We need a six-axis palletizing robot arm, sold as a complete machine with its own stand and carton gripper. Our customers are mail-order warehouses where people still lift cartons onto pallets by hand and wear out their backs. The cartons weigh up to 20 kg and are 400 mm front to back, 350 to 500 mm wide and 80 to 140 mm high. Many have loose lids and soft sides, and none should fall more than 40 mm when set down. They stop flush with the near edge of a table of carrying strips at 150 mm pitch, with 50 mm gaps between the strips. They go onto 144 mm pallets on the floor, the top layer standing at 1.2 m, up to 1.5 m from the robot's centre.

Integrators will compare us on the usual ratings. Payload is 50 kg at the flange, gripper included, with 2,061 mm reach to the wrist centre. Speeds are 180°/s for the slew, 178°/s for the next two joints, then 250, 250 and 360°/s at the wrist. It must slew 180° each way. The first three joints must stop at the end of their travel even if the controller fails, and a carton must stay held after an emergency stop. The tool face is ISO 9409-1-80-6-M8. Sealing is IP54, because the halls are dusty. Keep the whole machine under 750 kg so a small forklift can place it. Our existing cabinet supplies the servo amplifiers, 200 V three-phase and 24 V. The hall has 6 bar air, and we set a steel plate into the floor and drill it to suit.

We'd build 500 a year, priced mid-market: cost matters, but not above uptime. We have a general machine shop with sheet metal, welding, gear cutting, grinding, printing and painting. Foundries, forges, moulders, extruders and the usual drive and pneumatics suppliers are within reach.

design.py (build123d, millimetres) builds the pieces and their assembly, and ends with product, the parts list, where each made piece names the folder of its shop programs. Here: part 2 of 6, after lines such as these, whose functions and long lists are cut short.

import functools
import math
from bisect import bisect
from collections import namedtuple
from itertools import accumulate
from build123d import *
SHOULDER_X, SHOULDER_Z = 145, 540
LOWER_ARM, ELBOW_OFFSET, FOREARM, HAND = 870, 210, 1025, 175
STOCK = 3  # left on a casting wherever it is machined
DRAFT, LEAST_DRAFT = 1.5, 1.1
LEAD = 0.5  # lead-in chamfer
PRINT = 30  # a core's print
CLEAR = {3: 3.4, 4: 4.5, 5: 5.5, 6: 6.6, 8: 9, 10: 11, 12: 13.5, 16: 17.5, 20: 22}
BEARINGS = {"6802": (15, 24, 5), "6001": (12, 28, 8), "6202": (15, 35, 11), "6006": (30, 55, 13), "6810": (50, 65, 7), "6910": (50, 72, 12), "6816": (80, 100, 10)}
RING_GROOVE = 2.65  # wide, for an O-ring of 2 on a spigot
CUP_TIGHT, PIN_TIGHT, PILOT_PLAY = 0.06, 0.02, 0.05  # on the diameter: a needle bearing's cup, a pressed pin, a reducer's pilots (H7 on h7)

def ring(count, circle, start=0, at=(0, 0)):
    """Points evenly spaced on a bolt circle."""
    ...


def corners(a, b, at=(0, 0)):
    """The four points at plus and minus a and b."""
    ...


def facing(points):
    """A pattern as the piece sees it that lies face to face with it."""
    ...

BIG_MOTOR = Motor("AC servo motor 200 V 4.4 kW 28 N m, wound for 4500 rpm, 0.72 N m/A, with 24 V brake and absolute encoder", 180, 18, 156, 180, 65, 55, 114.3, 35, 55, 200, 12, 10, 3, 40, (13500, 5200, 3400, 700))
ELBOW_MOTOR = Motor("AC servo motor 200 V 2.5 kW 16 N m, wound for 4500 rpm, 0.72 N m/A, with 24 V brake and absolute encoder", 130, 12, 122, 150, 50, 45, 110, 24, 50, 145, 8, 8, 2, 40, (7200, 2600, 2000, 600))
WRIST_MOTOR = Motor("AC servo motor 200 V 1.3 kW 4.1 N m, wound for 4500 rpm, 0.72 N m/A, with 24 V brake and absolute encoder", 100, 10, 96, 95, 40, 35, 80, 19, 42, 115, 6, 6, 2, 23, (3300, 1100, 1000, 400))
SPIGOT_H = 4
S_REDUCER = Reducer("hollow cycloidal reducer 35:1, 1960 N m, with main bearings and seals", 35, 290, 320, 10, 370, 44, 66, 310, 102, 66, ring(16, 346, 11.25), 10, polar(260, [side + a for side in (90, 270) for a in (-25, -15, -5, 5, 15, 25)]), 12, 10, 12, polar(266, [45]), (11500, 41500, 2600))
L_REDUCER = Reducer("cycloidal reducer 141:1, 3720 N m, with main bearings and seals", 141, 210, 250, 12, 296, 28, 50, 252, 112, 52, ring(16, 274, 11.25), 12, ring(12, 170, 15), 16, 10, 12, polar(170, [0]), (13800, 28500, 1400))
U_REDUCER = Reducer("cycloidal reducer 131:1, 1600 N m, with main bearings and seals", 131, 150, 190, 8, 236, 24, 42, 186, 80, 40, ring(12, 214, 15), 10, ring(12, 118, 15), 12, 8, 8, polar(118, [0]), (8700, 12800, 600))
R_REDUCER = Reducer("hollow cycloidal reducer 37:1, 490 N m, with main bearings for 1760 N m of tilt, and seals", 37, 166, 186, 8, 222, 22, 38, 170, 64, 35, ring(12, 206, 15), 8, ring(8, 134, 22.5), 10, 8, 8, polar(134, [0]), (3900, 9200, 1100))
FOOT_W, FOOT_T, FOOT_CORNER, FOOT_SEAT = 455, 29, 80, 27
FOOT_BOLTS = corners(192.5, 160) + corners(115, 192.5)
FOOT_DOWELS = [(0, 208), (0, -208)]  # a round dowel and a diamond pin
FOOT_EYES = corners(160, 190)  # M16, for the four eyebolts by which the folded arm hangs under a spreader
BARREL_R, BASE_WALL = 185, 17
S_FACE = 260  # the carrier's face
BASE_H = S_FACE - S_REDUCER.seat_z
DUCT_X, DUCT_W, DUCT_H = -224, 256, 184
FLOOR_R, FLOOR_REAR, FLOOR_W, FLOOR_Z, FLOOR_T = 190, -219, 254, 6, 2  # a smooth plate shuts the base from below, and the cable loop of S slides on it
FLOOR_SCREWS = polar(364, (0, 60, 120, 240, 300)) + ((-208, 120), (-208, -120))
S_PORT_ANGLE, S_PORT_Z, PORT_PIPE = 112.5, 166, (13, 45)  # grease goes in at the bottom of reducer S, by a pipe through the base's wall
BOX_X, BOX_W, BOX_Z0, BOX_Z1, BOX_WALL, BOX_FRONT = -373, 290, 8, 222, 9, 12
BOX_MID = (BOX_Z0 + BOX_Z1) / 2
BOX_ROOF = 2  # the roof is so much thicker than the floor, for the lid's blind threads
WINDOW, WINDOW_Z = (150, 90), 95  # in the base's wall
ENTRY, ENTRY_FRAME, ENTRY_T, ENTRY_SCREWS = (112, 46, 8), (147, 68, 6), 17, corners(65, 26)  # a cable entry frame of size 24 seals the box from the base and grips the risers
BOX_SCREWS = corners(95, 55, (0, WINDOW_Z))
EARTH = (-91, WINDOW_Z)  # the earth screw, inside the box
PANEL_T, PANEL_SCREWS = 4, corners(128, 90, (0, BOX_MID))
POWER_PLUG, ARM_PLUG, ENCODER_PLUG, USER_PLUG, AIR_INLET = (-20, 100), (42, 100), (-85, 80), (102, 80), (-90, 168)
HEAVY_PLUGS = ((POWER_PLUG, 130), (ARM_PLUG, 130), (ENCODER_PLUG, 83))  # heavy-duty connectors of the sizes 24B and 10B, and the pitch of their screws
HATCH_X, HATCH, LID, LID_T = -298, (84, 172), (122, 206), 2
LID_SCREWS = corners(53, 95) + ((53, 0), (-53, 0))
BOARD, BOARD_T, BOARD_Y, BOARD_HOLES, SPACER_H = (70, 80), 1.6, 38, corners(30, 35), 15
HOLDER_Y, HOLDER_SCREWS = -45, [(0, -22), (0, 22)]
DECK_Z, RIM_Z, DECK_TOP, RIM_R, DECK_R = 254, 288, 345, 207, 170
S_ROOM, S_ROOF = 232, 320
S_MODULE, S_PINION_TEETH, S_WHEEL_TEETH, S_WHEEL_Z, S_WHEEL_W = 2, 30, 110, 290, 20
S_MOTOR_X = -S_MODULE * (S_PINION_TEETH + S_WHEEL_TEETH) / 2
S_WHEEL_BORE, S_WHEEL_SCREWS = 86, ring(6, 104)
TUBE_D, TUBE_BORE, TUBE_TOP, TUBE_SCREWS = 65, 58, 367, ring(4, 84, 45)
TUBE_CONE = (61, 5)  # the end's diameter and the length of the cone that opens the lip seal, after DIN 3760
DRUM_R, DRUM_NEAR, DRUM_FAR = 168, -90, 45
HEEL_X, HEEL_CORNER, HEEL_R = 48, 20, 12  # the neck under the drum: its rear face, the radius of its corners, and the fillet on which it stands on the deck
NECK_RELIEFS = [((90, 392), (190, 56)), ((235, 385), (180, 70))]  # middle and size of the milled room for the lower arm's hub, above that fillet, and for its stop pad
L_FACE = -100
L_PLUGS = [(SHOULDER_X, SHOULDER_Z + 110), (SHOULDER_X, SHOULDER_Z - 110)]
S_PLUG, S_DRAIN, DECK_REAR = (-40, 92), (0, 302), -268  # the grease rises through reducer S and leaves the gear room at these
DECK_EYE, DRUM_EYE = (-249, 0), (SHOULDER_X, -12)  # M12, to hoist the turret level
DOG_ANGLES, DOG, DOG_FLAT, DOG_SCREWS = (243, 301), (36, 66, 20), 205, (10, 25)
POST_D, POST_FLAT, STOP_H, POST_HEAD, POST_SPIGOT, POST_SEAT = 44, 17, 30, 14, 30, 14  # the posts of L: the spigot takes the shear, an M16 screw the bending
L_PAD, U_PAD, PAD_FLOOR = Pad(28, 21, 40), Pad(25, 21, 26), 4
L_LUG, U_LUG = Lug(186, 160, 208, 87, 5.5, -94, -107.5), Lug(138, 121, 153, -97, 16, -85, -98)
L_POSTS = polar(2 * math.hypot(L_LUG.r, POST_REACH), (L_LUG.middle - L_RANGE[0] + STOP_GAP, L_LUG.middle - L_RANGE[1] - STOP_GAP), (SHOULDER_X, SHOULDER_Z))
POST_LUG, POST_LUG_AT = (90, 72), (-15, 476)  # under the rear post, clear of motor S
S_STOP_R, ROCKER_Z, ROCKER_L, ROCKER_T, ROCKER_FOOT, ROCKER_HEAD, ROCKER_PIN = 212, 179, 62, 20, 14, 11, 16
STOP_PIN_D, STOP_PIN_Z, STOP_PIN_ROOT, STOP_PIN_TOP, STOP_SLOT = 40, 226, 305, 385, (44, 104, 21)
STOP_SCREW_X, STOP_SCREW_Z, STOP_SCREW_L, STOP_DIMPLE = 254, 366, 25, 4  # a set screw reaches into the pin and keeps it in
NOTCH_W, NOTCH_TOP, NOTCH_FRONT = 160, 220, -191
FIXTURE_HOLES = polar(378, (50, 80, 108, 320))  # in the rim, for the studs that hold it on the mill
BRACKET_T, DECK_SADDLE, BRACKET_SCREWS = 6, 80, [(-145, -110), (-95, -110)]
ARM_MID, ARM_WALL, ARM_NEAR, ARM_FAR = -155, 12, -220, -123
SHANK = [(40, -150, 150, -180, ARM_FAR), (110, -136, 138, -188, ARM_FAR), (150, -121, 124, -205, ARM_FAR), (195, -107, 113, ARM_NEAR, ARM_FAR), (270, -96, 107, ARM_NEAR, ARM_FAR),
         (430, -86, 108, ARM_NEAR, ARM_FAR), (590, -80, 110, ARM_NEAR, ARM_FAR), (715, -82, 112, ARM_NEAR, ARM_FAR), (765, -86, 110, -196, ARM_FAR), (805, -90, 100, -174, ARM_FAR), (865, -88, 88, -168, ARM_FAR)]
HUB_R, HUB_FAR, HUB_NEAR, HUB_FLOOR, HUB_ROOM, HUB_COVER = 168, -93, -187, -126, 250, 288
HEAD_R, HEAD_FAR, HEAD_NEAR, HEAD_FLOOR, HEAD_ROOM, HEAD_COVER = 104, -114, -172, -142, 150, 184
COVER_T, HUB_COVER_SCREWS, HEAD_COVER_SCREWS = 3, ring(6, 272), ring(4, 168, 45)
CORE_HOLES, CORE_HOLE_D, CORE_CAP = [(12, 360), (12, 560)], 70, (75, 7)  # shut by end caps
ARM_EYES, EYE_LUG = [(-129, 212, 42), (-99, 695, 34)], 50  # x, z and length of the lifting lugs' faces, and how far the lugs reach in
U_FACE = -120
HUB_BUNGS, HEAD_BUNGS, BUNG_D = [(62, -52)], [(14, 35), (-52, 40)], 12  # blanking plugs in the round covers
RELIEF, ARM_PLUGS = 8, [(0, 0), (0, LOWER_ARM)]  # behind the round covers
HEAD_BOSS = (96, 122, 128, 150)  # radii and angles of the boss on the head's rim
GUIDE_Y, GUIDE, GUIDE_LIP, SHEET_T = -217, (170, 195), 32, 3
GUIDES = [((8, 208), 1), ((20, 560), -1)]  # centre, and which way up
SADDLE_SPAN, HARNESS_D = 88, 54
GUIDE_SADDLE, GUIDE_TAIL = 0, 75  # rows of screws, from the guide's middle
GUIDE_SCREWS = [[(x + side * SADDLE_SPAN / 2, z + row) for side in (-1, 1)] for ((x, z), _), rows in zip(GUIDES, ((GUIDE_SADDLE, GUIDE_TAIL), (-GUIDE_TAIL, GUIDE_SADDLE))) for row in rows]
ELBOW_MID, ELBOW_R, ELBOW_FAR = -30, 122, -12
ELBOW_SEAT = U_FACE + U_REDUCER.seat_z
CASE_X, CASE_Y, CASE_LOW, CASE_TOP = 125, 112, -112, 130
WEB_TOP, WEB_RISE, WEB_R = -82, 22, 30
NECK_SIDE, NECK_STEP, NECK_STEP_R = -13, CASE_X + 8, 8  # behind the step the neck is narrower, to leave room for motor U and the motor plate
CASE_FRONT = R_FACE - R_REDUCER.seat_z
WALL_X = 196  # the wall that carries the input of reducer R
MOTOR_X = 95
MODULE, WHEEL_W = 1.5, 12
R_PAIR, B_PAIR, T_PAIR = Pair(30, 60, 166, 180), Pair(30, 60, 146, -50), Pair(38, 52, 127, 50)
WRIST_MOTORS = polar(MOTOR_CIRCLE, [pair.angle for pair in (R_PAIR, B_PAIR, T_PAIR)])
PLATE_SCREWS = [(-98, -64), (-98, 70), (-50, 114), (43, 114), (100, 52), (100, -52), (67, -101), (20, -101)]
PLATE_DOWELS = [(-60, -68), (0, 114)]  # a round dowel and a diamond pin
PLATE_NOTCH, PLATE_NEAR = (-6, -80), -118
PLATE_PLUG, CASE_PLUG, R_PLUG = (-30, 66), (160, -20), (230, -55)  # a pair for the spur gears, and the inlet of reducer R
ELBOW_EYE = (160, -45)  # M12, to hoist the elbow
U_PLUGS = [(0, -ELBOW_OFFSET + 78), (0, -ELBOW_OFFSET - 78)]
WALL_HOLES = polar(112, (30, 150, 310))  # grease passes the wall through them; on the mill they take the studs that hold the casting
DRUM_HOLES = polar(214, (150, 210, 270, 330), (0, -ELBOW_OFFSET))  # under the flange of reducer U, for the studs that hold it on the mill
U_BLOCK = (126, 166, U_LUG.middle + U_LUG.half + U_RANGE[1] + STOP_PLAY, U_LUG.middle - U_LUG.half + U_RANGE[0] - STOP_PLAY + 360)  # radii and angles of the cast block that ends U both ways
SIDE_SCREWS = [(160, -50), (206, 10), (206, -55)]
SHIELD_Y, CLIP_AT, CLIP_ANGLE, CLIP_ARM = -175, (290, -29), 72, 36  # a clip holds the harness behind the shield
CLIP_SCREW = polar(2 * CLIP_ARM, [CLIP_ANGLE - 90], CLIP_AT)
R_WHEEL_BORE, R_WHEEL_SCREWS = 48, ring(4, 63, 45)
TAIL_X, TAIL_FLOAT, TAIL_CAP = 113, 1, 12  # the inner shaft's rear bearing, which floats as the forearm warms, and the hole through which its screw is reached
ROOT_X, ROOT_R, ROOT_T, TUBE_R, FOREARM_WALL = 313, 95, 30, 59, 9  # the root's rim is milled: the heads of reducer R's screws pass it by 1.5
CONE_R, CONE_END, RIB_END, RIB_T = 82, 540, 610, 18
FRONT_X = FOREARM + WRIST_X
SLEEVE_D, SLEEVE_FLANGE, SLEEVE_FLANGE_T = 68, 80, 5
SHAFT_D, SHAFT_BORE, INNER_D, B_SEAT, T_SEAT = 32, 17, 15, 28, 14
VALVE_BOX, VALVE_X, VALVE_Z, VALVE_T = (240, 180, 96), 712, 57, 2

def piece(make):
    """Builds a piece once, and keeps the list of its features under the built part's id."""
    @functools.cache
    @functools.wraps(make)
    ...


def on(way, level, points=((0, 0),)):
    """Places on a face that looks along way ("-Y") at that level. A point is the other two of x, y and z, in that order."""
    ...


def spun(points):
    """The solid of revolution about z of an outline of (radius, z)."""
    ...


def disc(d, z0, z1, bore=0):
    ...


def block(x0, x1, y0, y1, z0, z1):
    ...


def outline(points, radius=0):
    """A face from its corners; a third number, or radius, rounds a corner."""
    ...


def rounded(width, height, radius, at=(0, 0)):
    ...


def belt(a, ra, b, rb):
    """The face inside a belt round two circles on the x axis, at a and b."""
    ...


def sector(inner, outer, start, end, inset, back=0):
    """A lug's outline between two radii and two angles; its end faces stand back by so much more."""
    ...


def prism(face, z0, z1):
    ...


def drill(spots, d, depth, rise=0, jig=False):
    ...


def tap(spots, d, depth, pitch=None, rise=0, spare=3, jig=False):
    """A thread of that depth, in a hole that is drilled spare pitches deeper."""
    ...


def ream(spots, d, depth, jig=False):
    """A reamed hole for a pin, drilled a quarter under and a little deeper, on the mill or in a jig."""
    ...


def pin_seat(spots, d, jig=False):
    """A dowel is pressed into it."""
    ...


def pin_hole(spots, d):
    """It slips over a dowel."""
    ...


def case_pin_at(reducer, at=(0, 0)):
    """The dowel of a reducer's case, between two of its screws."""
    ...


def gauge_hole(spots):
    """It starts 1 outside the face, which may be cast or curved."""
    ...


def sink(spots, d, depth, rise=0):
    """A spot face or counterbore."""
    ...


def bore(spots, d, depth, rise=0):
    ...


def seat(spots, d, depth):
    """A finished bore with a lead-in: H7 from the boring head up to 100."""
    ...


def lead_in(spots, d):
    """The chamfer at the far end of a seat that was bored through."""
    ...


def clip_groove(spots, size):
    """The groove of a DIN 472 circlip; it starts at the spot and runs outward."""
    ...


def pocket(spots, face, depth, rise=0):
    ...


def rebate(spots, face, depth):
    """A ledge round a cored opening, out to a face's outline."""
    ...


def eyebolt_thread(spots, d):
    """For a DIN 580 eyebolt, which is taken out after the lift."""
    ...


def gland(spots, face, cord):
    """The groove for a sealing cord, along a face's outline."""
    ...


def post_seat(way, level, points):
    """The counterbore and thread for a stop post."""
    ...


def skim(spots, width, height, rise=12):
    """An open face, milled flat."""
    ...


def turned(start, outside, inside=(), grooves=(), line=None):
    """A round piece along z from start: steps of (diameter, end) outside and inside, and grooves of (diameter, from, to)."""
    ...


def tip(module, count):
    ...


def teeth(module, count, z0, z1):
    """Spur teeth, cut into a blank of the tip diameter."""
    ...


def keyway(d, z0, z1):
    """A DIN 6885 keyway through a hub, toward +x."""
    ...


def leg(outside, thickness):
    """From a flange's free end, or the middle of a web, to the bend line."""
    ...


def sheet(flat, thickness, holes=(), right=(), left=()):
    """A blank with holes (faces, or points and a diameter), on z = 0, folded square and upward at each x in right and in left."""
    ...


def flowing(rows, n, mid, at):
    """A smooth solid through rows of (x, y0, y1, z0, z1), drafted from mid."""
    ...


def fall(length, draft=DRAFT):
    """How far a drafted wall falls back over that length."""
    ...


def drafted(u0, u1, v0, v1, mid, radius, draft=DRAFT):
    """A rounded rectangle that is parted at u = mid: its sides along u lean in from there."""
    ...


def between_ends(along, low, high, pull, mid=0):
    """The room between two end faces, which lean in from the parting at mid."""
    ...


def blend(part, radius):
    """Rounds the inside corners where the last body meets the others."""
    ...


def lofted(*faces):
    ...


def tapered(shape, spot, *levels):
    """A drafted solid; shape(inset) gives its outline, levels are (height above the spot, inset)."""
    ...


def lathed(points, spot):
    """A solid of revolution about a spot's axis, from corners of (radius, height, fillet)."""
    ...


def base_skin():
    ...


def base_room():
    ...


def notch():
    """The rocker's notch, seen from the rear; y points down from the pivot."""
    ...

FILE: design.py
def floor_outline(inset=0):
    """Round under the barrel, and square under the duct."""
    r, y, rear = FLOOR_R - inset, FLOOR_W / 2 - inset, FLOOR_REAR + inset
    x = -math.sqrt(r * r - y * y)
    face = Face(Wire([Edge.make_three_point_arc((x, -y), (r, 0), (x, y)), *Wire.make_polygon([(x, y), (rear, y), (rear, -y), (x, -y)], close=False).edges()]))
    return face.fillet_2d(11 - inset, face.vertices())


def s_port(radius):
    return Rot(0, 0, S_PORT_ANGLE) * on("+X", radius, [(0, S_PORT_Z)])[0]


@piece
def make_base():
    with BuildPart() as part:
        add(base_skin())
        add(base_room(), mode=Mode.SUBTRACT)
        skim(on("-Z", 0), FOOT_W + 20, FOOT_W + 20)
        drill(on("-Z", 0, FOOT_BOLTS), CLEAR[20], FOOT_T + 2)
        ream(on("-Z", 0, FOOT_DOWELS), 16, 18)
        rebate([Rot(180, 0, 0)], floor_outline(), FLOOR_Z)
        tap(on("-Z", FLOOR_Z, FLOOR_SCREWS), 5, 10)
        skim(on("+Z", BASE_H), 2 * BARREL_R + 10, 2 * BARREL_R + 10)
        seat(on("+Z", BASE_H), S_REDUCER.pilot, 44)
        tap(on("+Z", BASE_H, S_REDUCER.case_holes), S_REDUCER.case_screw, 22)
        pin_seat(on("+Z", BASE_H, case_pin_at(S_REDUCER)), S_REDUCER.case_pin)
        sink(on("+Z", FOOT_SEAT, FOOT_BOLTS), 40, 0, 12)
        sink(on("+Z", FOOT_SEAT, FOOT_EYES), 40, 0, 12)
        eyebolt_thread(on("+Z", FOOT_SEAT, FOOT_EYES), 16)
        drill([s_port(BARREL_R)], PORT_PIPE[0] + 3, BARREL_R - S_REDUCER.pilot / 2 + 1, 2, jig=True)
        skim(on("-X", DUCT_X, [(0, NOTCH_TOP / 2)]), FOOT_W, NOTCH_TOP + 20)
        pocket(on("-X", DUCT_X, [(0, ROCKER_Z)]), notch(), ROCKER_T + 1)
        ream(on("-X", DUCT_X + ROCKER_T + 1, [(0, ROCKER_Z)]), ROCKER_PIN - PIN_TIGHT, ROCKER_T)
        gauge_hole(on("+Y", BARREL_R, [(0, BASE_H - 14)]))
        tap(on("-X", DUCT_X, BOX_SCREWS), 8, BASE_WALL + 4)
    return part.part


@piece
def make_base_floor():
    with BuildPart() as part:
        sheet(floor_outline(0.5), FLOOR_T, [(FLOOR_SCREWS, CLEAR[5])])
    return part.part


@piece
def make_stop_rocker():
    """It lies between the notch's floor and the connector box."""
    with BuildPart() as part:
        sheet(belt(0, ROCKER_FOOT, ROCKER_L, ROCKER_HEAD), ROCKER_T)
        ream(on("+Z", ROCKER_T), ROCKER_PIN + 0.1, ROCKER_T + 1)
    return part.part


BOX_REAR, BOX_L, BOX_H = on("-X", BOX_X - STOCK, [(0, BOX_MID)])[0], DUCT_X - BOX_X + 2 * STOCK, BOX_Z1 - BOX_Z0


def connector_box_skin():
    return tapered(lambda inset: rounded(BOX_W - 2 * inset, BOX_H + 2 - 2 * inset, 12), BOX_REAR, (0, -2), (-BOX_L, fall(BOX_L) - 3))


def box_mouth(inset=0):
    """The opening behind the panel, with a column in each corner for the panel's screws."""
    y, z, step = BOX_W / 2 - BOX_WALL - inset, BOX_H / 2 - BOX_WALL - 2 - inset, 20
    return outline([(i * a, j * b + BOX_ROOF * (j < 0)) for i, j, way in ((1, 1, 1), (-1, 1, -1), (-1, -1, 1), (1, -1, -1)) for a, b in [(y, z - step), (y - step, z - step), (y - step, z)][::way]], 7)


# where each of the box's sponge cords lies, and its outline
BOX_GLANDS = {"Box": (on("+X", DUCT_X, [(0, WINDOW_Z)]), rounded(212, 132, 10)), "Panel": (on("-X", BOX_X, [(0, BOX_MID)]), box_mouth(-4)),
              "Lid": (on("+Z", BOX_Z1 - LID_T, [(HATCH_X, 0)]), rounded(HATCH[0] + 8, HATCH[1] + 8, 16))}


def connector_box_room():
    with BuildPart() as part:
        extrude(box_mouth().moved(BOX_REAR), BOX_L - BOX_FRONT - STOCK, (1, 0, 0), taper=DRAFT)
        fillet(part.edges().group_by(Axis.X)[-1], 3)
        extrude(box_mouth().moved(BOX_REAR), 2 * PRINT, (-1, 0, 0), taper=DRAFT)
    return part.part


@piece
def make_connector_box():
    top = BOX_Z1 - LID_T
    with BuildPart() as part:
        add(connector_box_skin())
        add(connector_box_room(), mode=Mode.SUBTRACT)
        skim(on("+X", DUCT_X, [(0, BOX_MID)]), BOX_W + 10, BOX_Z1)
        pocket(on("+X", DUCT_X, [(0, WINDOW_Z)]), rounded(*ENTRY), BOX_FRONT + 2)
        tap(on("+X", DUCT_X, [(y, WINDOW_Z + z) for y, z in ENTRY_SCREWS]), 5, BOX_FRONT + 2)
        drill(on("+X", DUCT_X, BOX_SCREWS), CLEAR[8], BOX_FRONT + 2)
        tap(on("+X", DUCT_X, [EARTH]), 6, BOX_FRONT + 2)
        skim(on("-X", BOX_X, [(0, BOX_MID)]), BOX_W + 10, BOX_Z1 + 10)
        tap(on("-X", BOX_X, PANEL_SCREWS), 6, 14)
        skim(on("+Z", top, [((BOX_X + DUCT_X) / 2, 0)]), DUCT_X - BOX_X + 10, BOX_W + 10)
        pocket(on("+Z", top, [(HATCH_X, 0)]), rounded(*HATCH, 12), BOX_WALL + 7)
        tap(on("+Z", top, [(HATCH_X + x, y) for x, y in LID_SCREWS]), 4, 7.2, spare=2)
        for spots, face in BOX_GLANDS.values():
            gland(spots, face, 3)
    return part.part


@piece
def make_connector_panel():
    with BuildPart() as part:
        sheet(rounded(BOX_W - 4, BOX_Z1 - BOX_Z0 - 6, 10, (0, BOX_MID)), PANEL_T, [(PANEL_SCREWS, CLEAR[6]), ([USER_PLUG], 32.5), ([AIR_INLET], 20.5), *[rounded(36, pitch - 17, 3, at) for at, pitch in HEAVY_PLUGS]])
        tap(on("+Z", PANEL_T, [p for at, pitch in HEAVY_PLUGS for p in corners(16, pitch / 2, at)]), 4, PANEL_T + 2)
    return part.part


@piece
def make_battery_lid():
    with BuildPart() as part:
        sheet(rounded(*LID, 8), LID_T, [(LID_SCREWS, CLEAR[4]), ([(x, BOARD_Y + y) for x, y in BOARD_HOLES] + [(x, HOLDER_Y + y) for x, y in HOLDER_SCREWS], CLEAR[3])])
    return part.part


@piece
def make_battery_board():
    with BuildPart() as part:
        with BuildSketch():
            Rectangle(*BOARD)
            with Locations(*BOARD_HOLES):
                Circle(1.6, mode=Mode.SUBTRACT)
        extrude(amount=BOARD_T)
    return part.part


# ================================================================ turret
SHOULDER = [(SHOULDER_X, SHOULDER_Z)]


def motor_holes(motor, at):
    return ring(4, motor.circle, 45, at)


def dog_places(z):
    return [Rot(0, 0, angle) * spot for angle in DOG_ANGLES for spot in on("+X", DOG_FLAT, [(0, z)])]


@functools.cache
def turret_skin():
    roof = lambda z0, z1: prism(drafted(-260, 260, z0, z1, 0, 0, LEAST_DRAFT), -400, 400).moved(Plane.YZ.location)
    axis, low, top = on("+Y", 0, SHOULDER)[0], DECK_Z - 1.8 - fall(RIM_R, LEAST_DRAFT), DECK_TOP + 2 + fall(DECK_R, LEAST_DRAFT)

    def web(inset):
        """The neck under the drum; its front holds the stop pin of S and a post of L."""
        return outline([(HEEL_X + inset, 320, 0), (150, 312 + inset, 0), (STOP_SCREW_X - inset, 312 + inset, 24), (STOP_SCREW_X - inset, 450, 0), (HEEL_X + inset, 450, 0)])

    with BuildPart() as neck:
        add(tapered(web, Plane.XZ.location, (-DRUM_FAR + 2, fall(DRUM_FAR)), (0, 0), (-DRUM_NEAR + 2, fall(-DRUM_NEAR))))
        fillet(neck.edges().filter_by(Axis.Z).filter_by(lambda e: e.center().X < SHOULDER_X and abs(e.center().Y) > 1), HEEL_CORNER)

    def heel(side):
        """The fillet between neck and deck, on one side of the parting; it runs out at the deck's rim."""
        half = block(0, 2 * RIM_R, *sorted((0, side * RIM_R)), DECK_Z, SHOULDER_Z)
        with BuildPart() as foot:
            add(roof(low, top) & half)
            add(neck.part & half)
            fillet(foot.edges(Select.NEW).filter_by(lambda e: abs(e.center().Y) > 1 and e.center().X < DECK_R), HEEL_R)
            add(spun([(0, DECK_TOP - 5), (DECK_R - 2, DECK_TOP - 5), (DECK_R - 32, DECK_TOP + 25), (0, DECK_TOP + 25)]), mode=Mode.INTERSECT)
        return foot.part

    with BuildPart() as part:
        add(prism(belt(-150, 122, 0, RIM_R), low, RIM_Z + 10) & roof(low, RIM_Z + 4))
        fillet(part.edges().filter_by(lambda e: e.center().Z > RIM_Z - 5 and e.bounding_box().size.Z < 8 and abs(e.center().Y) > 1), 5)
        with BuildPart() as deck:
            add(prism(belt(S_MOTOR_X, S_MOTOR_X - DECK_REAR, 0, DECK_R), RIM_Z - 10, DECK_TOP + 10) & roof(low, top))
            fillet(deck.edges().filter_by(lambda e: e.center().Z > DECK_TOP - 5 and e.bounding_box().size.Z < 8 and abs(e.center().Y) > 1), 7)
        add(block(S_MOTOR_X + 77, S_MOTOR_X + 94, -RIM_R, RIM_R, DECK_TOP - 10, DECK_TOP + 10) - roof(low, DECK_TOP - 0.5), mode=Mode.SUBTRACT)  # the face mill's run-out
        add(prism(belt(140, 95, 222, 42), DECK_Z + 10, DECK_TOP) & roof(DECK_Z + 14, DECK_TOP - 6))  # nose
        blend(part, 4)
        add(prism(belt(150, 84, 190, 68), DECK_Z, DECK_TOP) & roof(DECK_Z + 10, STOP_PIN_ROOT + 20))  # boss round the slot of the stop pin
        add(neck.part)
        add([heel(-1), heel(1)])
        add(lathed([(0, DRUM_NEAR - STOCK), (DRUM_R, DRUM_NEAR - STOCK), (DRUM_R + fall(-DRUM_NEAR), 0), (DRUM_R, DRUM_FAR + STOCK, 18), (0, DRUM_FAR + STOCK)], axis))
        lug = lambda inset: rounded(POST_LUG[0] - 2 * inset, POST_LUG[1] - 2 * inset, 14 - inset, POST_LUG_AT)
        add(tapered(lug, Plane.XZ.location, (-20, fall(20)), (0, 0), (-DRUM_NEAR + 2, fall(-DRUM_NEAR))))
    return part.part


@functools.cache
def turret_room():
    """Three cores: the gear room of axis S, which runs on under the motor and into the neck, the seat of reducer L, and the stop pin's slot and bore."""
    floor, flange = L_FACE + L_REDUCER.length + 4, L_FACE + L_REDUCER.seat_z - STOCK
    wide, narrow, low = L_REDUCER.flange / 2 - 1, L_REDUCER.pilot / 2 - STOCK, DECK_Z + 17
    with BuildPart() as part:
        add(lathed([(0, DECK_Z - PRINT - 12), (S_ROOM / 2, DECK_Z - PRINT - 6), (S_ROOM / 2, S_ROOF, 6), (30, S_ROOF), (30, DECK_TOP + PRINT), (0, DECK_TOP + PRINT + 2)], Location()))
        add(lathed([(0, low), (96, low, 10), (96, S_ROOF - 8, 10), (34, S_ROOF - 8), (34, DECK_TOP + PRINT), (0, DECK_TOP + PRINT + 2)], Pos(S_MOTOR_X, 0, 0)))
        add([disc(38, S_ROOF - 6, S_ROOF + 1).moved(Pos(x, y, 0)) for x, y in motor_holes(BIG_MOTOR, (S_MOTOR_X, 0)) if x > S_MOTOR_X], mode=Mode.SUBTRACT)  # bosses keep the motor's threads blind
        add(prism(outline([(80, low), (164, low + 8), (168, 372), (72, 376)], 14), -20, 52).moved(Plane.XZ.location))
        add(lathed([(0, DRUM_NEAR - PRINT), (wide - 1, DRUM_NEAR - PRINT), (wide, DRUM_NEAR), (wide, flange, 3), (narrow, flange), (narrow, flange + 26), (narrow + 5, flange + 30, 3), (narrow + 5, floor, 3),
                    (54, floor), (54, DRUM_FAR), (53, DRUM_FAR + PRINT), (0, DRUM_FAR + PRINT)], on("+Y", 0, SHOULDER)[0]))
        slot_x, slot_y = (size / 2 - STOCK for size in STOP_SLOT[:2])
        slot = drafted(-slot_y, slot_y, -slot_x, slot_x, 0, 17).moved(Pos(S_STOP_R, 0, 0) * Rot(0, 0, 90))
        add(prism(slot, DECK_Z - 2 * PRINT, STOP_PIN_ROOT - STOCK) & between_ends((0, 0, 1), DECK_Z - PRINT - 8, DECK_TOP, (0, 1, 0)))
        add(lathed([(0, DECK_Z), (STOP_PIN_D / 2 - STOCK, DECK_Z), (STOP_PIN_D / 2 - STOCK, STOP_SCREW_Z, 8), (0, STOP_SCREW_Z)], Pos(S_STOP_R, 0, 0)))
    return part.part


@piece
def make_turret():
    inside, outside, width = BEARINGS["6816"]
    flange, floor, motor = L_FACE + L_REDUCER.seat_z, L_FACE + L_REDUCER.length + 4, [(S_MOTOR_X, 0)]
    with BuildPart() as part:
        add(turret_skin())
        add(turret_room(), mode=Mode.SUBTRACT)
        skim(on("-Z", DECK_Z, [(-10, 0)]), 540, 2 * RIM_R + 10)
        seat(on("-Z", DECK_Z), S_REDUCER.carrier, S_FACE - DECK_Z)
        drill(on("-Z", S_FACE, S_REDUCER.carrier_holes), CLEAR[S_REDUCER.carrier_screw], DECK_TOP - S_FACE + 6)
        pin_seat(on("-Z", S_FACE, facing(S_REDUCER.pin_at)), S_REDUCER.carrier_pin)
        pocket(on("-Z", DECK_Z, [(S_STOP_R, 0)]), rounded(*STOP_SLOT), STOP_PIN_ROOT - DECK_Z)
        seat(on("-Z", STOP_PIN_ROOT, [(S_STOP_R, 0)]), STOP_PIN_D, STOP_PIN_TOP - STOP_PIN_ROOT)
        tap(on("+X", STOP_SCREW_X, [(0, STOP_SCREW_Z)]), 8, STOP_SCREW_L, rise=1)
        seat(on("-Z", S_ROOF), outside, width)
        bore(on("-Z", S_ROOF + width), inside + 14, 1)
        seat(on("-Z", S_ROOF + width + 1), 80, 8)  # lip seal
        bore(on("-Z", S_ROOF + width + 9), TUBE_D + 3, 14)
        drill(on("-Z", DECK_Z, FIXTURE_HOLES), 9, RIM_Z + 6 - DECK_Z)
        for angle in DOG_ANGLES:
            pocket([Rot(0, 0, angle) * on("-Z", DECK_Z, [(DOG_FLAT + 15, 0)])[0]], rounded(30, 100, 12), RIM_Z + 6 - DECK_Z)
        skim(on("+Z", DECK_TOP, [(S_MOTOR_X - 30, 0)]), 216, 2 * DECK_R)
        seat(on("+Z", DECK_TOP, motor), BIG_MOTOR.spigot, SPIGOT_H + 1)
        bore(on("+Z", DECK_TOP - SPIGOT_H - 1, motor), 76, 30)
        tap(on("+Z", DECK_TOP, motor_holes(BIG_MOTOR, motor[0])), BIG_MOTOR.screw, 20, spare=2)
        tap(on("+Z", DECK_TOP, BRACKET_SCREWS), 8, 16)
        sink(on("+Z", DECK_TOP - 4, S_REDUCER.carrier_holes), 20, 0, 10)
        tap(on("+Z", DECK_TOP, [S_PLUG]), 10, DECK_TOP - S_ROOF + 3, 1, 6)
        tap(on("-X", DECK_REAR, [S_DRAIN]), 10, 36, 1, 1)
        eyebolt_thread(on("+Z", DECK_TOP, [DECK_EYE]) + on("+Z", SHOULDER_Z + DRUM_R + 2, [DRUM_EYE]), 12)
        skim(on("-Y", DRUM_NEAR, [(SHOULDER_X - 30, SHOULDER_Z + 15)]), 420, 2 * DRUM_R - 20)
        for at, size in NECK_RELIEFS:
            pocket(on("-Y", DRUM_NEAR, [at]), rounded(*size, 12), 0, 6)
        bore(on("-Y", DRUM_NEAR, SHOULDER), L_REDUCER.flange + 4, flange - DRUM_NEAR)
        seat(on("-Y", flange, SHOULDER), L_REDUCER.pilot, 28)
        tap(on("-Y", flange, [(SHOULDER_X + x, SHOULDER_Z + z) for x, z in L_REDUCER.case_holes]), L_REDUCER.case_screw, 27)
        pin_seat(on("-Y", flange, case_pin_at(L_REDUCER, SHOULDER[0])), L_REDUCER.case_pin)
        seat(on("-Y", floor, SHOULDER), BIG_MOTOR.spigot, DRUM_FAR + STOCK + 1 - floor)  # motor and reducer are centred from one side
        sink(on("-Y", DRUM_NEAR, L_POSTS[1:]), POST_D + 4, 0, 8)
        post_seat("-Y", DRUM_NEAR, L_POSTS)
        skim(on("+Y", DRUM_FAR, [(SHOULDER_X, SHOULDER_Z + 5)]), 2 * DRUM_R, 2 * DRUM_R - 10)
        lead_in(on("+Y", DRUM_FAR, SHOULDER), BIG_MOTOR.spigot)
        tap(on("+Y", DRUM_FAR, motor_holes(BIG_MOTOR, SHOULDER[0])), BIG_MOTOR.screw, 20, spare=2)
        tap(on("+Y", DRUM_FAR, L_PLUGS), 10, DRUM_FAR - floor + 2, 1)
        for z in DOG_SCREWS:
            tap(dog_places(DECK_Z + z), 6, 14)
        gauge_hole(on("+Y", RIM_R, [(0, DECK_Z + 12)]) + on("+X", SHOULDER_X + DRUM_R, [(DRUM_NEAR + 10, SHOULDER_Z)]))
    return part.part


@piece
def make_dog():
    """For an optional overrun switch on axis S"""
    width, height, thick = DOG
    with BuildPart() as part:
        with BuildSketch():
            RectangleRounded(width, height, 3)
        extrude(amount=thick)
        holes = on("+Z", thick, [(0, z - height / 2) for z in DOG_SCREWS])
        drill(holes, CLEAR[6], thick + 1)
        sink(holes, 11, 6)
    return part.part


@piece
def make_stop_post():
    """Its flat is set square to the pad before the screw is tightened."""
    with BuildPart() as part:
        turned(1 - POST_SEAT, [(POST_SPIGOT - 0.1, 0), (POST_D, STOP_H)], [(CLEAR[16], POST_HEAD), (25, STOP_H)])
        skim(on("+X", POST_FLAT, [(0, STOP_H / 2)]), POST_D, STOP_H + 2)
    return part.part


@piece
def make_stop_pin():
    """z is the turret's. The thread in its end takes a puller."""
    with BuildPart() as part:
        turned(STOP_PIN_Z, [(STOP_PIN_D - PILOT_PLAY, STOP_PIN_TOP)])
        tap(on("-Z", STOP_PIN_Z), 10, 16)
        drill(on("+X", STOP_PIN_D / 2, [(0, STOP_SCREW_Z)]), 8.1, STOP_DIMPLE, jig=True)
    return part.part


@piece
def make_cable_tube():
    """z = 0 is the underside of reducer S."""
    top, (tip_d, cone) = TUBE_TOP - S_FACE + S_REDUCER.length, TUBE_CONE
    with BuildPart() as part:
        turned(-6, [(100, 0), (S_REDUCER.bore, 16), (TUBE_D, top - cone), (TUBE_D, top, tip_d)], [(TUBE_BORE, top)], [(S_REDUCER.bore - 3, 6, 6 + RING_GROOVE)])
        drill(on("-Z", -6, TUBE_SCREWS), CLEAR[5], 7)
    return part.part


@piece
def make_centre_gear():
    with BuildPart() as part:
        turned(0, [(tip(S_MODULE, S_WHEEL_TEETH), S_WHEEL_W)], [(S_WHEEL_BORE, S_WHEEL_W)])
        drill(on("+Z", S_WHEEL_W, S_WHEEL_SCREWS), CLEAR[6], S_WHEEL_W + 1)
        teeth(S_MODULE, S_WHEEL_TEETH, 0, S_WHEEL_W)
    return part.part


def pinion(motor, module, count, start, end):
    """z runs from the motor's flange; the hub butts on the shaft's shoulder."""
    with BuildPart() as part:
        turned(SPIGOT_H + 1, [(motor.shaft + 15, start), (tip(module, count), end)], [(motor.shaft, end)])
        keyway(motor.shaft, SPIGOT_H + 1, end)
        teeth(module, count, start, end)
    return part.part


S_PINION_END = DECK_TOP - S_WHEEL_Z + 2


@piece
def make_pinion_s():
    return pinion(BIG_MOTOR, S_MODULE, S_PINION_TEETH, S_PINION_END - S_WHEEL_W - 4, S_PINION_END)


@piece
def make_turret_bracket():
    """Lies on the deck, with a lip that shields the harness; x runs outward from the screws."""
    line, across = leg(147, BRACKET_T), (BRACKET_SCREWS[1][0] - BRACKET_SCREWS[0][0]) / 2
    with BuildPart() as part:
        sheet(outline([(-14, -48), (line + leg(58, BRACKET_T), -48), (line + leg(58, BRACKET_T), 48), (-14, 48)], 8), BRACKET_T, [([(0, -across), (0, across)], CLEAR[8])], right=[line])
        tap(on("+Z", BRACKET_T, [(DECK_SADDLE + side * SADDLE_SPAN / 2, 0) for side in (-1, 1)]), 6, BRACKET_T + 2)
    return part.part


# ================================================================ lower arm
ALONG_ARM = Plane((0, 0, 0), (0, 0, 1), (0, 1, 0))
ARM_HEAD = [(0, LOWER_ARM)]
ARM_PLUG_FACES = (HUB_FLOOR - STOCK, HEAD_FLOOR - 2)
ARM_LUGS = ((L_LUG, 0), (U_LUG, LOWER_ARM))


def pad_places():
    """The pads' seats, square to the drafted ends of the stop lugs."""
    ends = [(lug, z, side, Vector(1, 0, 0).rotate(Axis.Y, -lug.middle - side * lug.half)) for lug, z in ARM_LUGS for side in (1, -1)]
    return [Plane(out * lug.r + Vector(0, lug.pad_y, z), out, out.rotate(Axis.Y, -90 * side) + Vector(0, fall(1), 0)).location for lug, z, side, out in ends]


@functools.cache
def lower_arm_skin():
    lug = lambda x, z, length: lambda inset: rounded(EYE_LUG - 2 * inset, length - 2 * inset, 6, (x + EYE_LUG / 2, z))
    with BuildPart() as part:
        add(flowing(SHANK, 5, ARM_MID, ALONG_ARM))
        add(lathed([(0, HUB_FAR + STOCK), (HUB_R - fall(62), HUB_FAR + STOCK), (HUB_R, ARM_MID), (HUB_R - 1, -170, 20), (HUB_COVER / 2 + 3, HUB_NEAR - STOCK, 8), (0, HUB_NEAR - STOCK)], on("+Y", 0)[0]))
        blend(part, 3)
        add(lathed([(0, HEAD_FAR + STOCK), (HEAD_R - fall(44), HEAD_FAR + STOCK), (HEAD_R, ARM_MID), (HEAD_R - 1, HEAD_NEAR - STOCK, 10), (0, HEAD_NEAR - STOCK)], on("+Y", 0, ARM_HEAD)[0]))
        add(tapered(functools.partial(sector, *HEAD_BOSS), on("-Y", 0, ARM_HEAD)[0], (4 - HEAD_FAR, fall(HEAD_FAR - ARM_MID)), (-ARM_MID, 0), (4 - ARM_MID, 0.5)))
        for eye in ARM_EYES:
            add(tapered(lug(*eye), Plane.XZ.location, (-ARM_FAR + 8, 1.5), (-ARM_MID, 0), (-ARM_MID + 36, 2)))
        for stop, z in ARM_LUGS:
            plan = functools.partial(sector, stop.inner, stop.outer, stop.middle - stop.half, stop.middle + stop.half)
            add(tapered(plan, on("-Y", 0, [(0, z)])[0], *[(-y, fall(y - stop.pad_y)) for y in (ARM_FAR - 10, stop.top)]))
        for reducer, face, at in ((L_REDUCER, L_FACE, [(0, 0)]), (U_REDUCER, U_FACE, ARM_HEAD)):  # the carriers' seats, relieved in the middle
            seat_r, relief = reducer.carrier / 2 - STOCK, face_ring(reducer) / 2 - 6
            add(lathed([(0, -RELIEF), (relief - 2, -RELIEF, 3), (relief, STOCK), (seat_r - 1, STOCK, 2), (seat_r, 12), (0, 12)], on("+Y", face, at)[0]), mode=Mode.SUBTRACT)
    return part.part


@functools.cache
def lower_arm_room():
    rows = [(z, x0 + ARM_WALL + 2, x1 - ARM_WALL - 2, y0 + ARM_WALL, y1 - ARM_WALL) for z, x0, x1, y0, y1 in SHANK]
    rows[:4] = [(70, -70, 70, -164, rows[0][4]), (122, -90, 90, -166, rows[0][4]), (155, -100, 104, -174, rows[0][4]), (205, -92, 98, -207, rows[0][4])]  # the wall stays 12 under the covers' seats
    rows[-4:] = [(700, *rows[-4][1:]), (735, -64, 86, -188, -137), (770, -56, 66, -161, -141), (795, -48, 50, -160, -145), (830, -40, 40, -160, -146)]
    with BuildPart() as part:
        add(flowing(rows, 4, ARM_MID, ALONG_ARM))
        add(lathed([(0, HUB_FLOOR - STOCK), (HUB_ROOM / 2 - 2, HUB_FLOOR - STOCK, 10), (HUB_ROOM / 2, HUB_NEAR + 2), (HUB_ROOM / 2 - 1, HUB_NEAR - PRINT), (0, HUB_NEAR - PRINT)], on("+Y", 0)[0]))
        add(lathed([(0, HEAD_FLOOR - 2), (HEAD_ROOM / 2 - 1, HEAD_FLOOR - 2, 3), (HEAD_ROOM / 2, HEAD_NEAR + 2), (HEAD_ROOM / 2 - 1, HEAD_NEAR - PRINT), (0, HEAD_NEAR - PRINT)], on("+Y", 0, ARM_HEAD)[0]))
        add([spun([(0, -25), (CORE_HOLE_D / 2 + 1, -25), (CORE_HOLE_D / 2 - 1, PRINT - 6), (0, PRINT - 6)]).moved(spot) for spot in on("+Y", ARM_FAR, CORE_HOLES)])
    return part.part

@piece
def make_lower_arm():
    at_head = lambda points: [(x, LOWER_ARM + z) for x, z in points]
    with BuildPart() as part:
        add(lower_arm_skin())
        add(lower_arm_room(), mode=Mode.SUBTRACT)
        skim(on("+Y", HUB_FAR), 2 * HUB_R, 2 * HUB_R)
        seat(on("+Y", HUB_FAR), L_REDUCER.carrier, HUB_FAR - L_FACE)
        drill(on("+Y", L_FACE, L_REDUCER.carrier_holes), CLEAR[L_REDUCER.carrier_screw], L_FACE - HUB_FLOOR + STOCK + 1)
        skim(on("+Y", HEAD_FAR, ARM_HEAD), 2 * HEAD_R, 2 * HEAD_R)
        seat(on("+Y", HEAD_FAR, ARM_HEAD), U_REDUCER.carrier, HEAD_FAR - U_FACE)
        drill(on("+Y", U_FACE, at_head(U_REDUCER.carrier_holes)), CLEAR[U_REDUCER.carrier_screw], U_FACE - HEAD_FLOOR + STOCK)
        pin_seat(on("+Y", L_FACE, L_REDUCER.pin_at), L_REDUCER.carrier_pin, jig=True)
        pin_seat(on("+Y", U_FACE, at_head(U_REDUCER.pin_at)), U_REDUCER.carrier_pin, jig=True)
        seat(on("+Y", ARM_FAR + LEAD, CORE_HOLES), CORE_CAP[0], CORE_CAP[1] + 2)
        tap(pad_places(), 8, 11, spare=2)
        eyebolt_thread([spot for x, z, _ in ARM_EYES for spot in on("-X", x, [(ARM_MID, z)])], 12)
        gauge_hole(on("+X", HUB_R - 1, [(HUB_FAR - 12, 0)]) + on("-X", -HEAD_R, [(HEAD_FAR - 14, LOWER_ARM)]))
        for plug, floor in zip(ARM_PLUGS, ARM_PLUG_FACES):
            tap(on("-Y", floor, [plug]), 10, 24, 1, 2)
        bore(on("-Y", HUB_NEAR), HUB_COVER + 4, 0, 22)
        sink(on("-Y", HUB_FLOOR, L_REDUCER.carrier_holes), 28, 0, 6)
        tap(on("-Y", HUB_NEAR, HUB_COVER_SCREWS), 5, 10)
        bore(on("-Y", HEAD_NEAR, ARM_HEAD), HEAD_COVER + 4, 0, 22)
        sink(on("-Y", HEAD_FLOOR, at_head(U_REDUCER.carrier_holes)), 21, 0, 6)
        tap(on("-Y", HEAD_NEAR, at_head(HEAD_COVER_SCREWS)), 5, 10)
        for (x, z), _ in GUIDES:
            skim(on("-Y", GUIDE_Y, [(x, z)]), 230, GUIDE[1] + 10)
        for row in GUIDE_SCREWS:
            tap(on("-Y", GUIDE_Y, row), 6, 14)
    return part.part


def crush_cup(pad):
    with BuildPart() as part:
        turned(0, [(pad.d, pad.height)])
        sink(on("+Z", pad.height), CLEAR[8], pad.height + 1)
        sink(on("+Z", pad.height), pad.bore, pad.height - PAD_FLOOR)
    return part.part


@piece
def make_stop_pad():
    return crush_cup(L_PAD)


@piece
def make_elbow_stop_pad():
    return crush_cup(U_PAD)


def round_cover(d, screws, bungs):
    with BuildPart() as part:
        sheet(Face(Wire.make_circle(d / 2)), COVER_T, [(screws, CLEAR[5]), (bungs, BUNG_D)])
    return part.part


@piece
def make_shoulder_cover():
    return round_cover(HUB_COVER, HUB_COVER_SCREWS, HUB_BUNGS)


@piece
def make_elbow_cover():
    return round_cover(HEAD_COVER, HEAD_COVER_SCREWS, HEAD_BUNGS)


@piece
def make_harness_guide():
    line = leg(GUIDE[0] / 2, SHEET_T)
    holes = [(side * SADDLE_SPAN / 2, row) for side in (-1, 1) for row in (GUIDE_SADDLE, GUIDE_TAIL)]
    with BuildPart() as part:
        sheet(rounded(2 * (line + leg(GUIDE_LIP, SHEET_T)), GUIDE[1], 12), SHEET_T, [(holes, CLEAR[6])], right=[line], left=[-line])
    return part.part


# ================================================================ elbow
ELBOW_AXIS = [(0, -ELBOW_OFFSET)]


def across(face, x):
    """A face drawn in y and z, stood at x."""
    return face.moved(Pos(x, 0, 0) * Plane.YZ.location)


@functools.cache
def elbow_skin():
    axis, side, floor = on("+Y", 0, ELBOW_AXIS)[0], CASE_Y + 2, U_FACE + U_REDUCER.length + 2
    neck = lambda inset: outline([(20, -318 + inset, 0), (80, -300 + inset, 60), (168, -208 + inset, 120), (262 - inset, -172 + inset, 50), (272 - inset, -100, 0), (140, -100, 0),
                                  (CASE_X, WEB_TOP - inset, 0), (CASE_X - WEB_RISE, WEB_TOP - WEB_RISE - inset, WEB_R), (20, WEB_TOP - WEB_RISE - inset, 0)])
    with BuildPart() as web:
        add(tapered(neck, Plane.XZ.location, (-14, fall(44)), (-ELBOW_MID, 0), (-ELBOW_SEAT + 2, fall(50))))
        add(prism(outline([(0, NECK_SIDE), (NECK_STEP, NECK_SIDE, NECK_STEP_R), (NECK_STEP + fall(44), NECK_SIDE + 44), (0, NECK_SIDE + 44)]), -400, 0), mode=Mode.SUBTRACT)  # room for motor U
    with BuildPart() as part:
        add(lofted(*[across(drafted(-side, side, low, top, ELBOW_MID, r), x) for x, low, top, r in ((CASE_X - 6, CASE_LOW - 3, CASE_TOP + 3, 26), (205, CASE_LOW - 3, CASE_TOP + 3, 26), (CASE_FRONT + 6, CASE_LOW - 4, -CASE_LOW + 4, 78))]) & between_ends((1, 0, 0), CASE_X - 5.8, CASE_FRONT + 5.8, (0, 1, 0), ELBOW_MID))
        add(web.part)
        blend(part, 3)
        add(lathed([(0, ELBOW_SEAT - STOCK), (ELBOW_R, ELBOW_SEAT - STOCK), (ELBOW_R + fall(50), ELBOW_MID), (ELBOW_R, ELBOW_FAR + STOCK, 12), (0, ELBOW_FAR + STOCK)], axis))
        add(tapered(functools.partial(sector, *U_BLOCK, back=U_PAD.height), on("-Y", 0, ELBOW_AXIS)[0], *[(-y, fall(U_LUG.pad_y - y)) for y in (ELBOW_SEAT + 8, 1 - CASE_Y)]))
        narrow = U_REDUCER.pilot / 2 - STOCK
        add(lathed([(0, ELBOW_SEAT - 10), (narrow, ELBOW_SEAT - 10), (narrow - 2, floor - 2, 3), (0, floor - 2)], axis), mode=Mode.SUBTRACT)
    return part.part


def gear_room():
    """The outline of the room for the three spur pairs, in y and z."""
    return outline([(-96, -30, 14), (-50, -54, 14), (4, -56, 8), (18, -84, 18), (84, -84, 26), (84, 94, 26), (-50, 94, 26), (-96, 30, 20)])


@functools.cache
def elbow_room():
    """Two cores: the gear room with the seat of reducer R, and the hollow of the neck."""
    hollow = lambda inset: outline([(108 + inset, -236 + inset), (160, -188 + inset), (240 - inset, -158 + inset), (246 - inset, -130 - inset), (106 + inset, -130 - inset)], 10)
    with BuildPart() as part:
        add(tapered(hollow, Plane.XZ.location, (-14 - PRINT, 1.5), (12, 0), (44, 1)))
        add(prism(outline([(146, -166), (176, -176), (236, -153), (240, -102), (204, -102), (196, -70), (146, -70)], 8), 2, -ELBOW_SEAT - 18).moved(Plane.XZ.location))
        add(lofted(across(rounded(186, 198, 20, (3, 13)), WALL_X + 20.5), across(rounded(178, 184, 56, (0, 5)), WALL_X + 50)))
        add(prism(gear_room(), CASE_X - PRINT, WALL_X).moved(Plane.YZ.location))
        pilot = R_REDUCER.pilot / 2 - STOCK
        add(lathed([(0, WALL_X - 5), (30, WALL_X - 5), (30, WALL_X + 20), (pilot, WALL_X + 20, 12), (pilot, CASE_FRONT + PRINT), (0, CASE_FRONT + PRINT + 3)], on("+X", 0)[0]))
    return part.part


@piece
def make_elbow_housing():
    at_axis = lambda points: [(x, z - ELBOW_OFFSET) for x, z in points]
    _, outside, width = BEARINGS["6910"]
    floor, (notch_y, notch_z) = U_FACE + U_REDUCER.length + 2, PLATE_NOTCH
    with BuildPart() as part:
        add(elbow_skin())
        add(elbow_room(), mode=Mode.SUBTRACT)
        skim(on("+X", CASE_FRONT), 2 * CASE_Y + 20, 2 * CASE_Y + 30)
        seat(on("+X", CASE_FRONT), R_REDUCER.pilot, 30)
        tap(on("+X", CASE_FRONT, R_REDUCER.case_holes), R_REDUCER.case_screw, 18)
        pin_seat(on("+X", CASE_FRONT, case_pin_at(R_REDUCER)), R_REDUCER.case_pin)
        seat(on("+X", WALL_X + 20), outside - 6, 21 - width)  # the datum for the bearing's seat behind it
        drill(on("+X", WALL_X + 20, WALL_HOLES), 9, 21, 1)
        skim(on("-X", CASE_X, [(0, notch_z + 110)]), 260, 230, 8)
        skim(on("-X", CASE_X, [(notch_y + 68, notch_z - 18)]), 140, 40, 8)
        seat(on("-X", WALL_X), outside, width)
        tap(on("-X", CASE_X, PLATE_SCREWS), 8, 18)
        pin_seat(on("-X", CASE_X, PLATE_DOWELS), 6)
        bore(on("-Y", ELBOW_SEAT, ELBOW_AXIS), 2 * ELBOW_R + 4, 0, 5)
        seat(on("-Y", ELBOW_SEAT, ELBOW_AXIS), U_REDUCER.pilot, floor - ELBOW_SEAT)
        tap(on("-Y", ELBOW_SEAT, at_axis(U_REDUCER.case_holes)), U_REDUCER.case_screw, 22)
        pin_seat(on("-Y", ELBOW_SEAT, case_pin_at(U_REDUCER, ELBOW_AXIS[0])), U_REDUCER.case_pin)
        seat(on("-Y", floor, ELBOW_AXIS), ELBOW_MOTOR.spigot, ELBOW_FAR + STOCK + 1 - floor)  # motor and reducer are centred from one side
        drill(on("-Y", ELBOW_SEAT, DRUM_HOLES), 9, ELBOW_FAR - ELBOW_SEAT + STOCK + 1, STOCK, jig=True)
        drill(on("-Y", ELBOW_SEAT, DRUM_HOLES), 17, 8, STOCK, jig=True)
        skim(on("-Y", -CASE_Y, [(200, 0)]), 180, 260)
        tap(on("-Y", -CASE_Y, SIDE_SCREWS), 6, 14)
        bore(on("+Y", ELBOW_FAR, ELBOW_AXIS), 196, 0, 5)
        lead_in(on("+Y", ELBOW_FAR, ELBOW_AXIS), ELBOW_MOTOR.spigot)
        tap(on("+Y", ELBOW_FAR, motor_holes(ELBOW_MOTOR, ELBOW_AXIS[0])), ELBOW_MOTOR.screw, 17)
        tap(on("+Y", ELBOW_FAR, U_PLUGS), 10, ELBOW_FAR - floor + 2, 1)
        tap(on("+Y", CASE_Y + 2, [CASE_PLUG, R_PLUG]), 10, 32, 1, 1)
        eyebolt_thread(on("+Z", CASE_TOP + 3, [ELBOW_EYE]), 12)
        gauge_hole(on("-X", -ELBOW_R, [(ELBOW_SEAT + 12, -ELBOW_OFFSET)]) + on("+Y", CASE_Y + 2, [(CASE_FRONT - 24, 0)]))
    return part.part


def plate_outline():
    """A notch clears the web between the elbow's drum and the gear case."""
    y, z = PLATE_NOTCH
    return outline([(PLATE_NEAR, z, 14), (y, z, 11), (y, CASE_LOW, 10), (CASE_Y, CASE_LOW, 24), (CASE_Y, CASE_TOP, 24), (PLATE_NEAR, CASE_TOP, 24)])


PLATE_GLAND = outline([(-106, -32, 14), (-52, -60, 14), (0, -62, 8), (13, -91, 18), (90, -91, 30), (90, 101, 30), (-55, 101, 30), (-106, 30, 24)])  # round the gear room, inside the screws


@piece
def make_motor_plate():
    """x and y are the elbow's y and z; z = 0 is the motors' face."""
    thick, (_, outside, width) = CASE_X - MOTOR_X, BEARINGS["6001"]
    with BuildPart() as part:
        extrude(plate_outline(), thick, (0, 0, 1))
        seat(on("-Z", 0, WRIST_MOTORS), WRIST_MOTOR.spigot, SPIGOT_H + 1)
        bore(on("-Z", SPIGOT_H + 1, WRIST_MOTORS), 67, thick - SPIGOT_H)
        tap(on("-Z", 0, [p for at in WRIST_MOTORS for p in motor_holes(WRIST_MOTOR, at)]), WRIST_MOTOR.screw, 12, spare=2)
        drill(on("-Z", 0, PLATE_SCREWS), CLEAR[8], thick + 1)
        sink(on("-Z", 0, PLATE_SCREWS), 14.5, 9)
        ream(on("-Z", 0), TAIL_CAP, TAIL_X - MOTOR_X + 1)
        tap(on("-Z", 0, [PLATE_PLUG]), 10, thick + 2, 1)
        floor = TAIL_X - TAIL_FLOAT - MOTOR_X
        seat(on("+Z", thick), outside, thick - floor)
        bore(on("+Z", floor), 21, 1)
        bore(on("+Z", floor - 1), 16, 1)
        clip_groove(on("+Z", floor + width + 2 * TAIL_FLOAT), outside)
        pin_hole(on("+Z", thick, PLATE_DOWELS), 6)
        gland(on("+Z", thick), PLATE_GLAND, 2)
    return part.part


def wrist_pinion(pair):
    return pinion(WRIST_MOTOR, MODULE, pair.pinion, pair.x - MOTOR_X - 1, pair.x - MOTOR_X + WHEEL_W + 1)


@piece
def make_pinion_r():
    return wrist_pinion(R_PAIR)


@piece
def make_pinion_b():
    return wrist_pinion(B_PAIR)


@piece
def make_pinion_t():
    return wrist_pinion(T_PAIR)


@piece
def make_wheel_r():
    with BuildPart() as part:
        turned(0, [(tip(MODULE, R_PAIR.wheel), WHEEL_W)], [(R_WHEEL_BORE, WHEEL_W)])
        drill(on("-Z", 0, R_WHEEL_SCREWS), CLEAR[5], WHEEL_W + 1)
        sink(on("-Z", 0, R_WHEEL_SCREWS), 10, 5)
        teeth(MODULE, R_PAIR.wheel, 0, WHEEL_W)
    return part.part


@piece
def make_wheel_b():
    with BuildPart() as part:
        turned(0, [(tip(MODULE, B_PAIR.wheel), WHEEL_W), (42, WHEEL_W + 4)], [(B_SEAT, WHEEL_W + 4)])
        keyway(B_SEAT, 0, WHEEL_W + 4)
        teeth(MODULE, B_PAIR.wheel, 0, WHEEL_W)
    return part.part


@piece
def make_wheel_t():
    hub = TAIL_X + BEARINGS["6001"][2] - T_PAIR.x
    with BuildPart() as part:
        turned(hub, [(18, -2.5), (24, 0), (tip(MODULE, T_PAIR.wheel), WHEEL_W)], [(T_SEAT, WHEEL_W)])
        keyway(T_SEAT, hub, WHEEL_W)
        teeth(MODULE, T_PAIR.wheel, 0, WHEEL_W)
    return part.part


SHELF_Z = -108  # underside of the shelf that carries the harness at the elbow


@piece
def make_elbow_bracket():
    """x runs down the housing's side and y forward; the shelf folds outward."""
    line = leg(-SHELF_Z, BRACKET_T)
    end = line + leg(-SHIELD_Y - CASE_Y, BRACKET_T)
    flat = outline([(-28, 145, 8), (72, 145, 8), (86, 240, 0), (end, 240, 0), (end, 292, 0), (70, 292, 8), (40, 250, 20), (-28, 220, 8)])
    with BuildPart() as part:
        sheet(flat, BRACKET_T, [([(-z, x) for x, z in SIDE_SCREWS], CLEAR[6])], right=[line])
    return part.part


@piece
def make_elbow_shield():
    with BuildPart() as part:
        sheet(outline([(236, SHELF_Z - 6), (298, SHELF_Z - 6), (400, 80), (358, 98), (338, 48), (240, -30)], 8), BRACKET_T, [(CLIP_SCREW, CLEAR[6])])
    return part.part


# ================================================================ forearm
ALONG_X = on("+X", 0)[0]


@functools.cache
def forearm_skin():
    def rib(turn):
        """Two ribs, opposite each other, that run out on the tube."""
        ends = [(ROOT_X + 12, ROOT_R - 1, RIB_T), (ROOT_X + ROOT_T + 8, ROOT_R - 2, RIB_T), (RIB_END, TUBE_R - 3, RIB_T - 4)]
        return lofted(*[across(outline([(-r, -t / 2 + 2), (0, -t / 2 - 3, 0), (r, -t / 2 + 2), (r, t / 2 - 2), (0, t / 2 + 3, 0), (-r, t / 2 - 2)], 4), x) for x, r, t in ends]).rotate(Axis.X, turn)

    with BuildPart() as part:
        add(lathed([(0, ROOT_X - 8), (ROOT_R + STOCK, ROOT_X - 8), (ROOT_R + STOCK, ROOT_X + ROOT_T - 7, 3), (CONE_R, ROOT_X + ROOT_T, 12), (TUBE_R, CONE_END, 400), (TUBE_R, FRONT_X + 8), (0, FRONT_X + 8)], ALONG_X) & between_ends((1, 0, 0), ROOT_X - 5, FRONT_X + 5, (0, 0, 1)))
        add([rib(0), rib(90)])
        blend(part, 3)
        add(tapered(lambda inset: rounded(VALVE_BOX[0] + 10 - 2 * inset, 80, 4), on("+Z", VALVE_Z, [(VALVE_X, 0)])[0], (0, 0), (12, -12)), mode=Mode.SUBTRACT)  # flat for the valve box
    return part.part


def forearm_room():
    inner = TUBE_R - FOREARM_WALL
    return lathed([(0, ROOT_X - 2 * PRINT), (20, ROOT_X - 2 * PRINT + 1), (20, ROOT_X + 24), (52, ROOT_X + 28, 10), (CONE_R - FOREARM_WALL - 4, ROOT_X + 62, 20), (inner, CONE_END, 400), (inner, FRONT_X - 60, 30),
                   (SLEEVE_D / 2 - STOCK, FRONT_X - 24), (SLEEVE_D / 2 - STOCK, FRONT_X + 2 * PRINT), (0, FRONT_X + 2 * PRINT + 2)], ALONG_X)
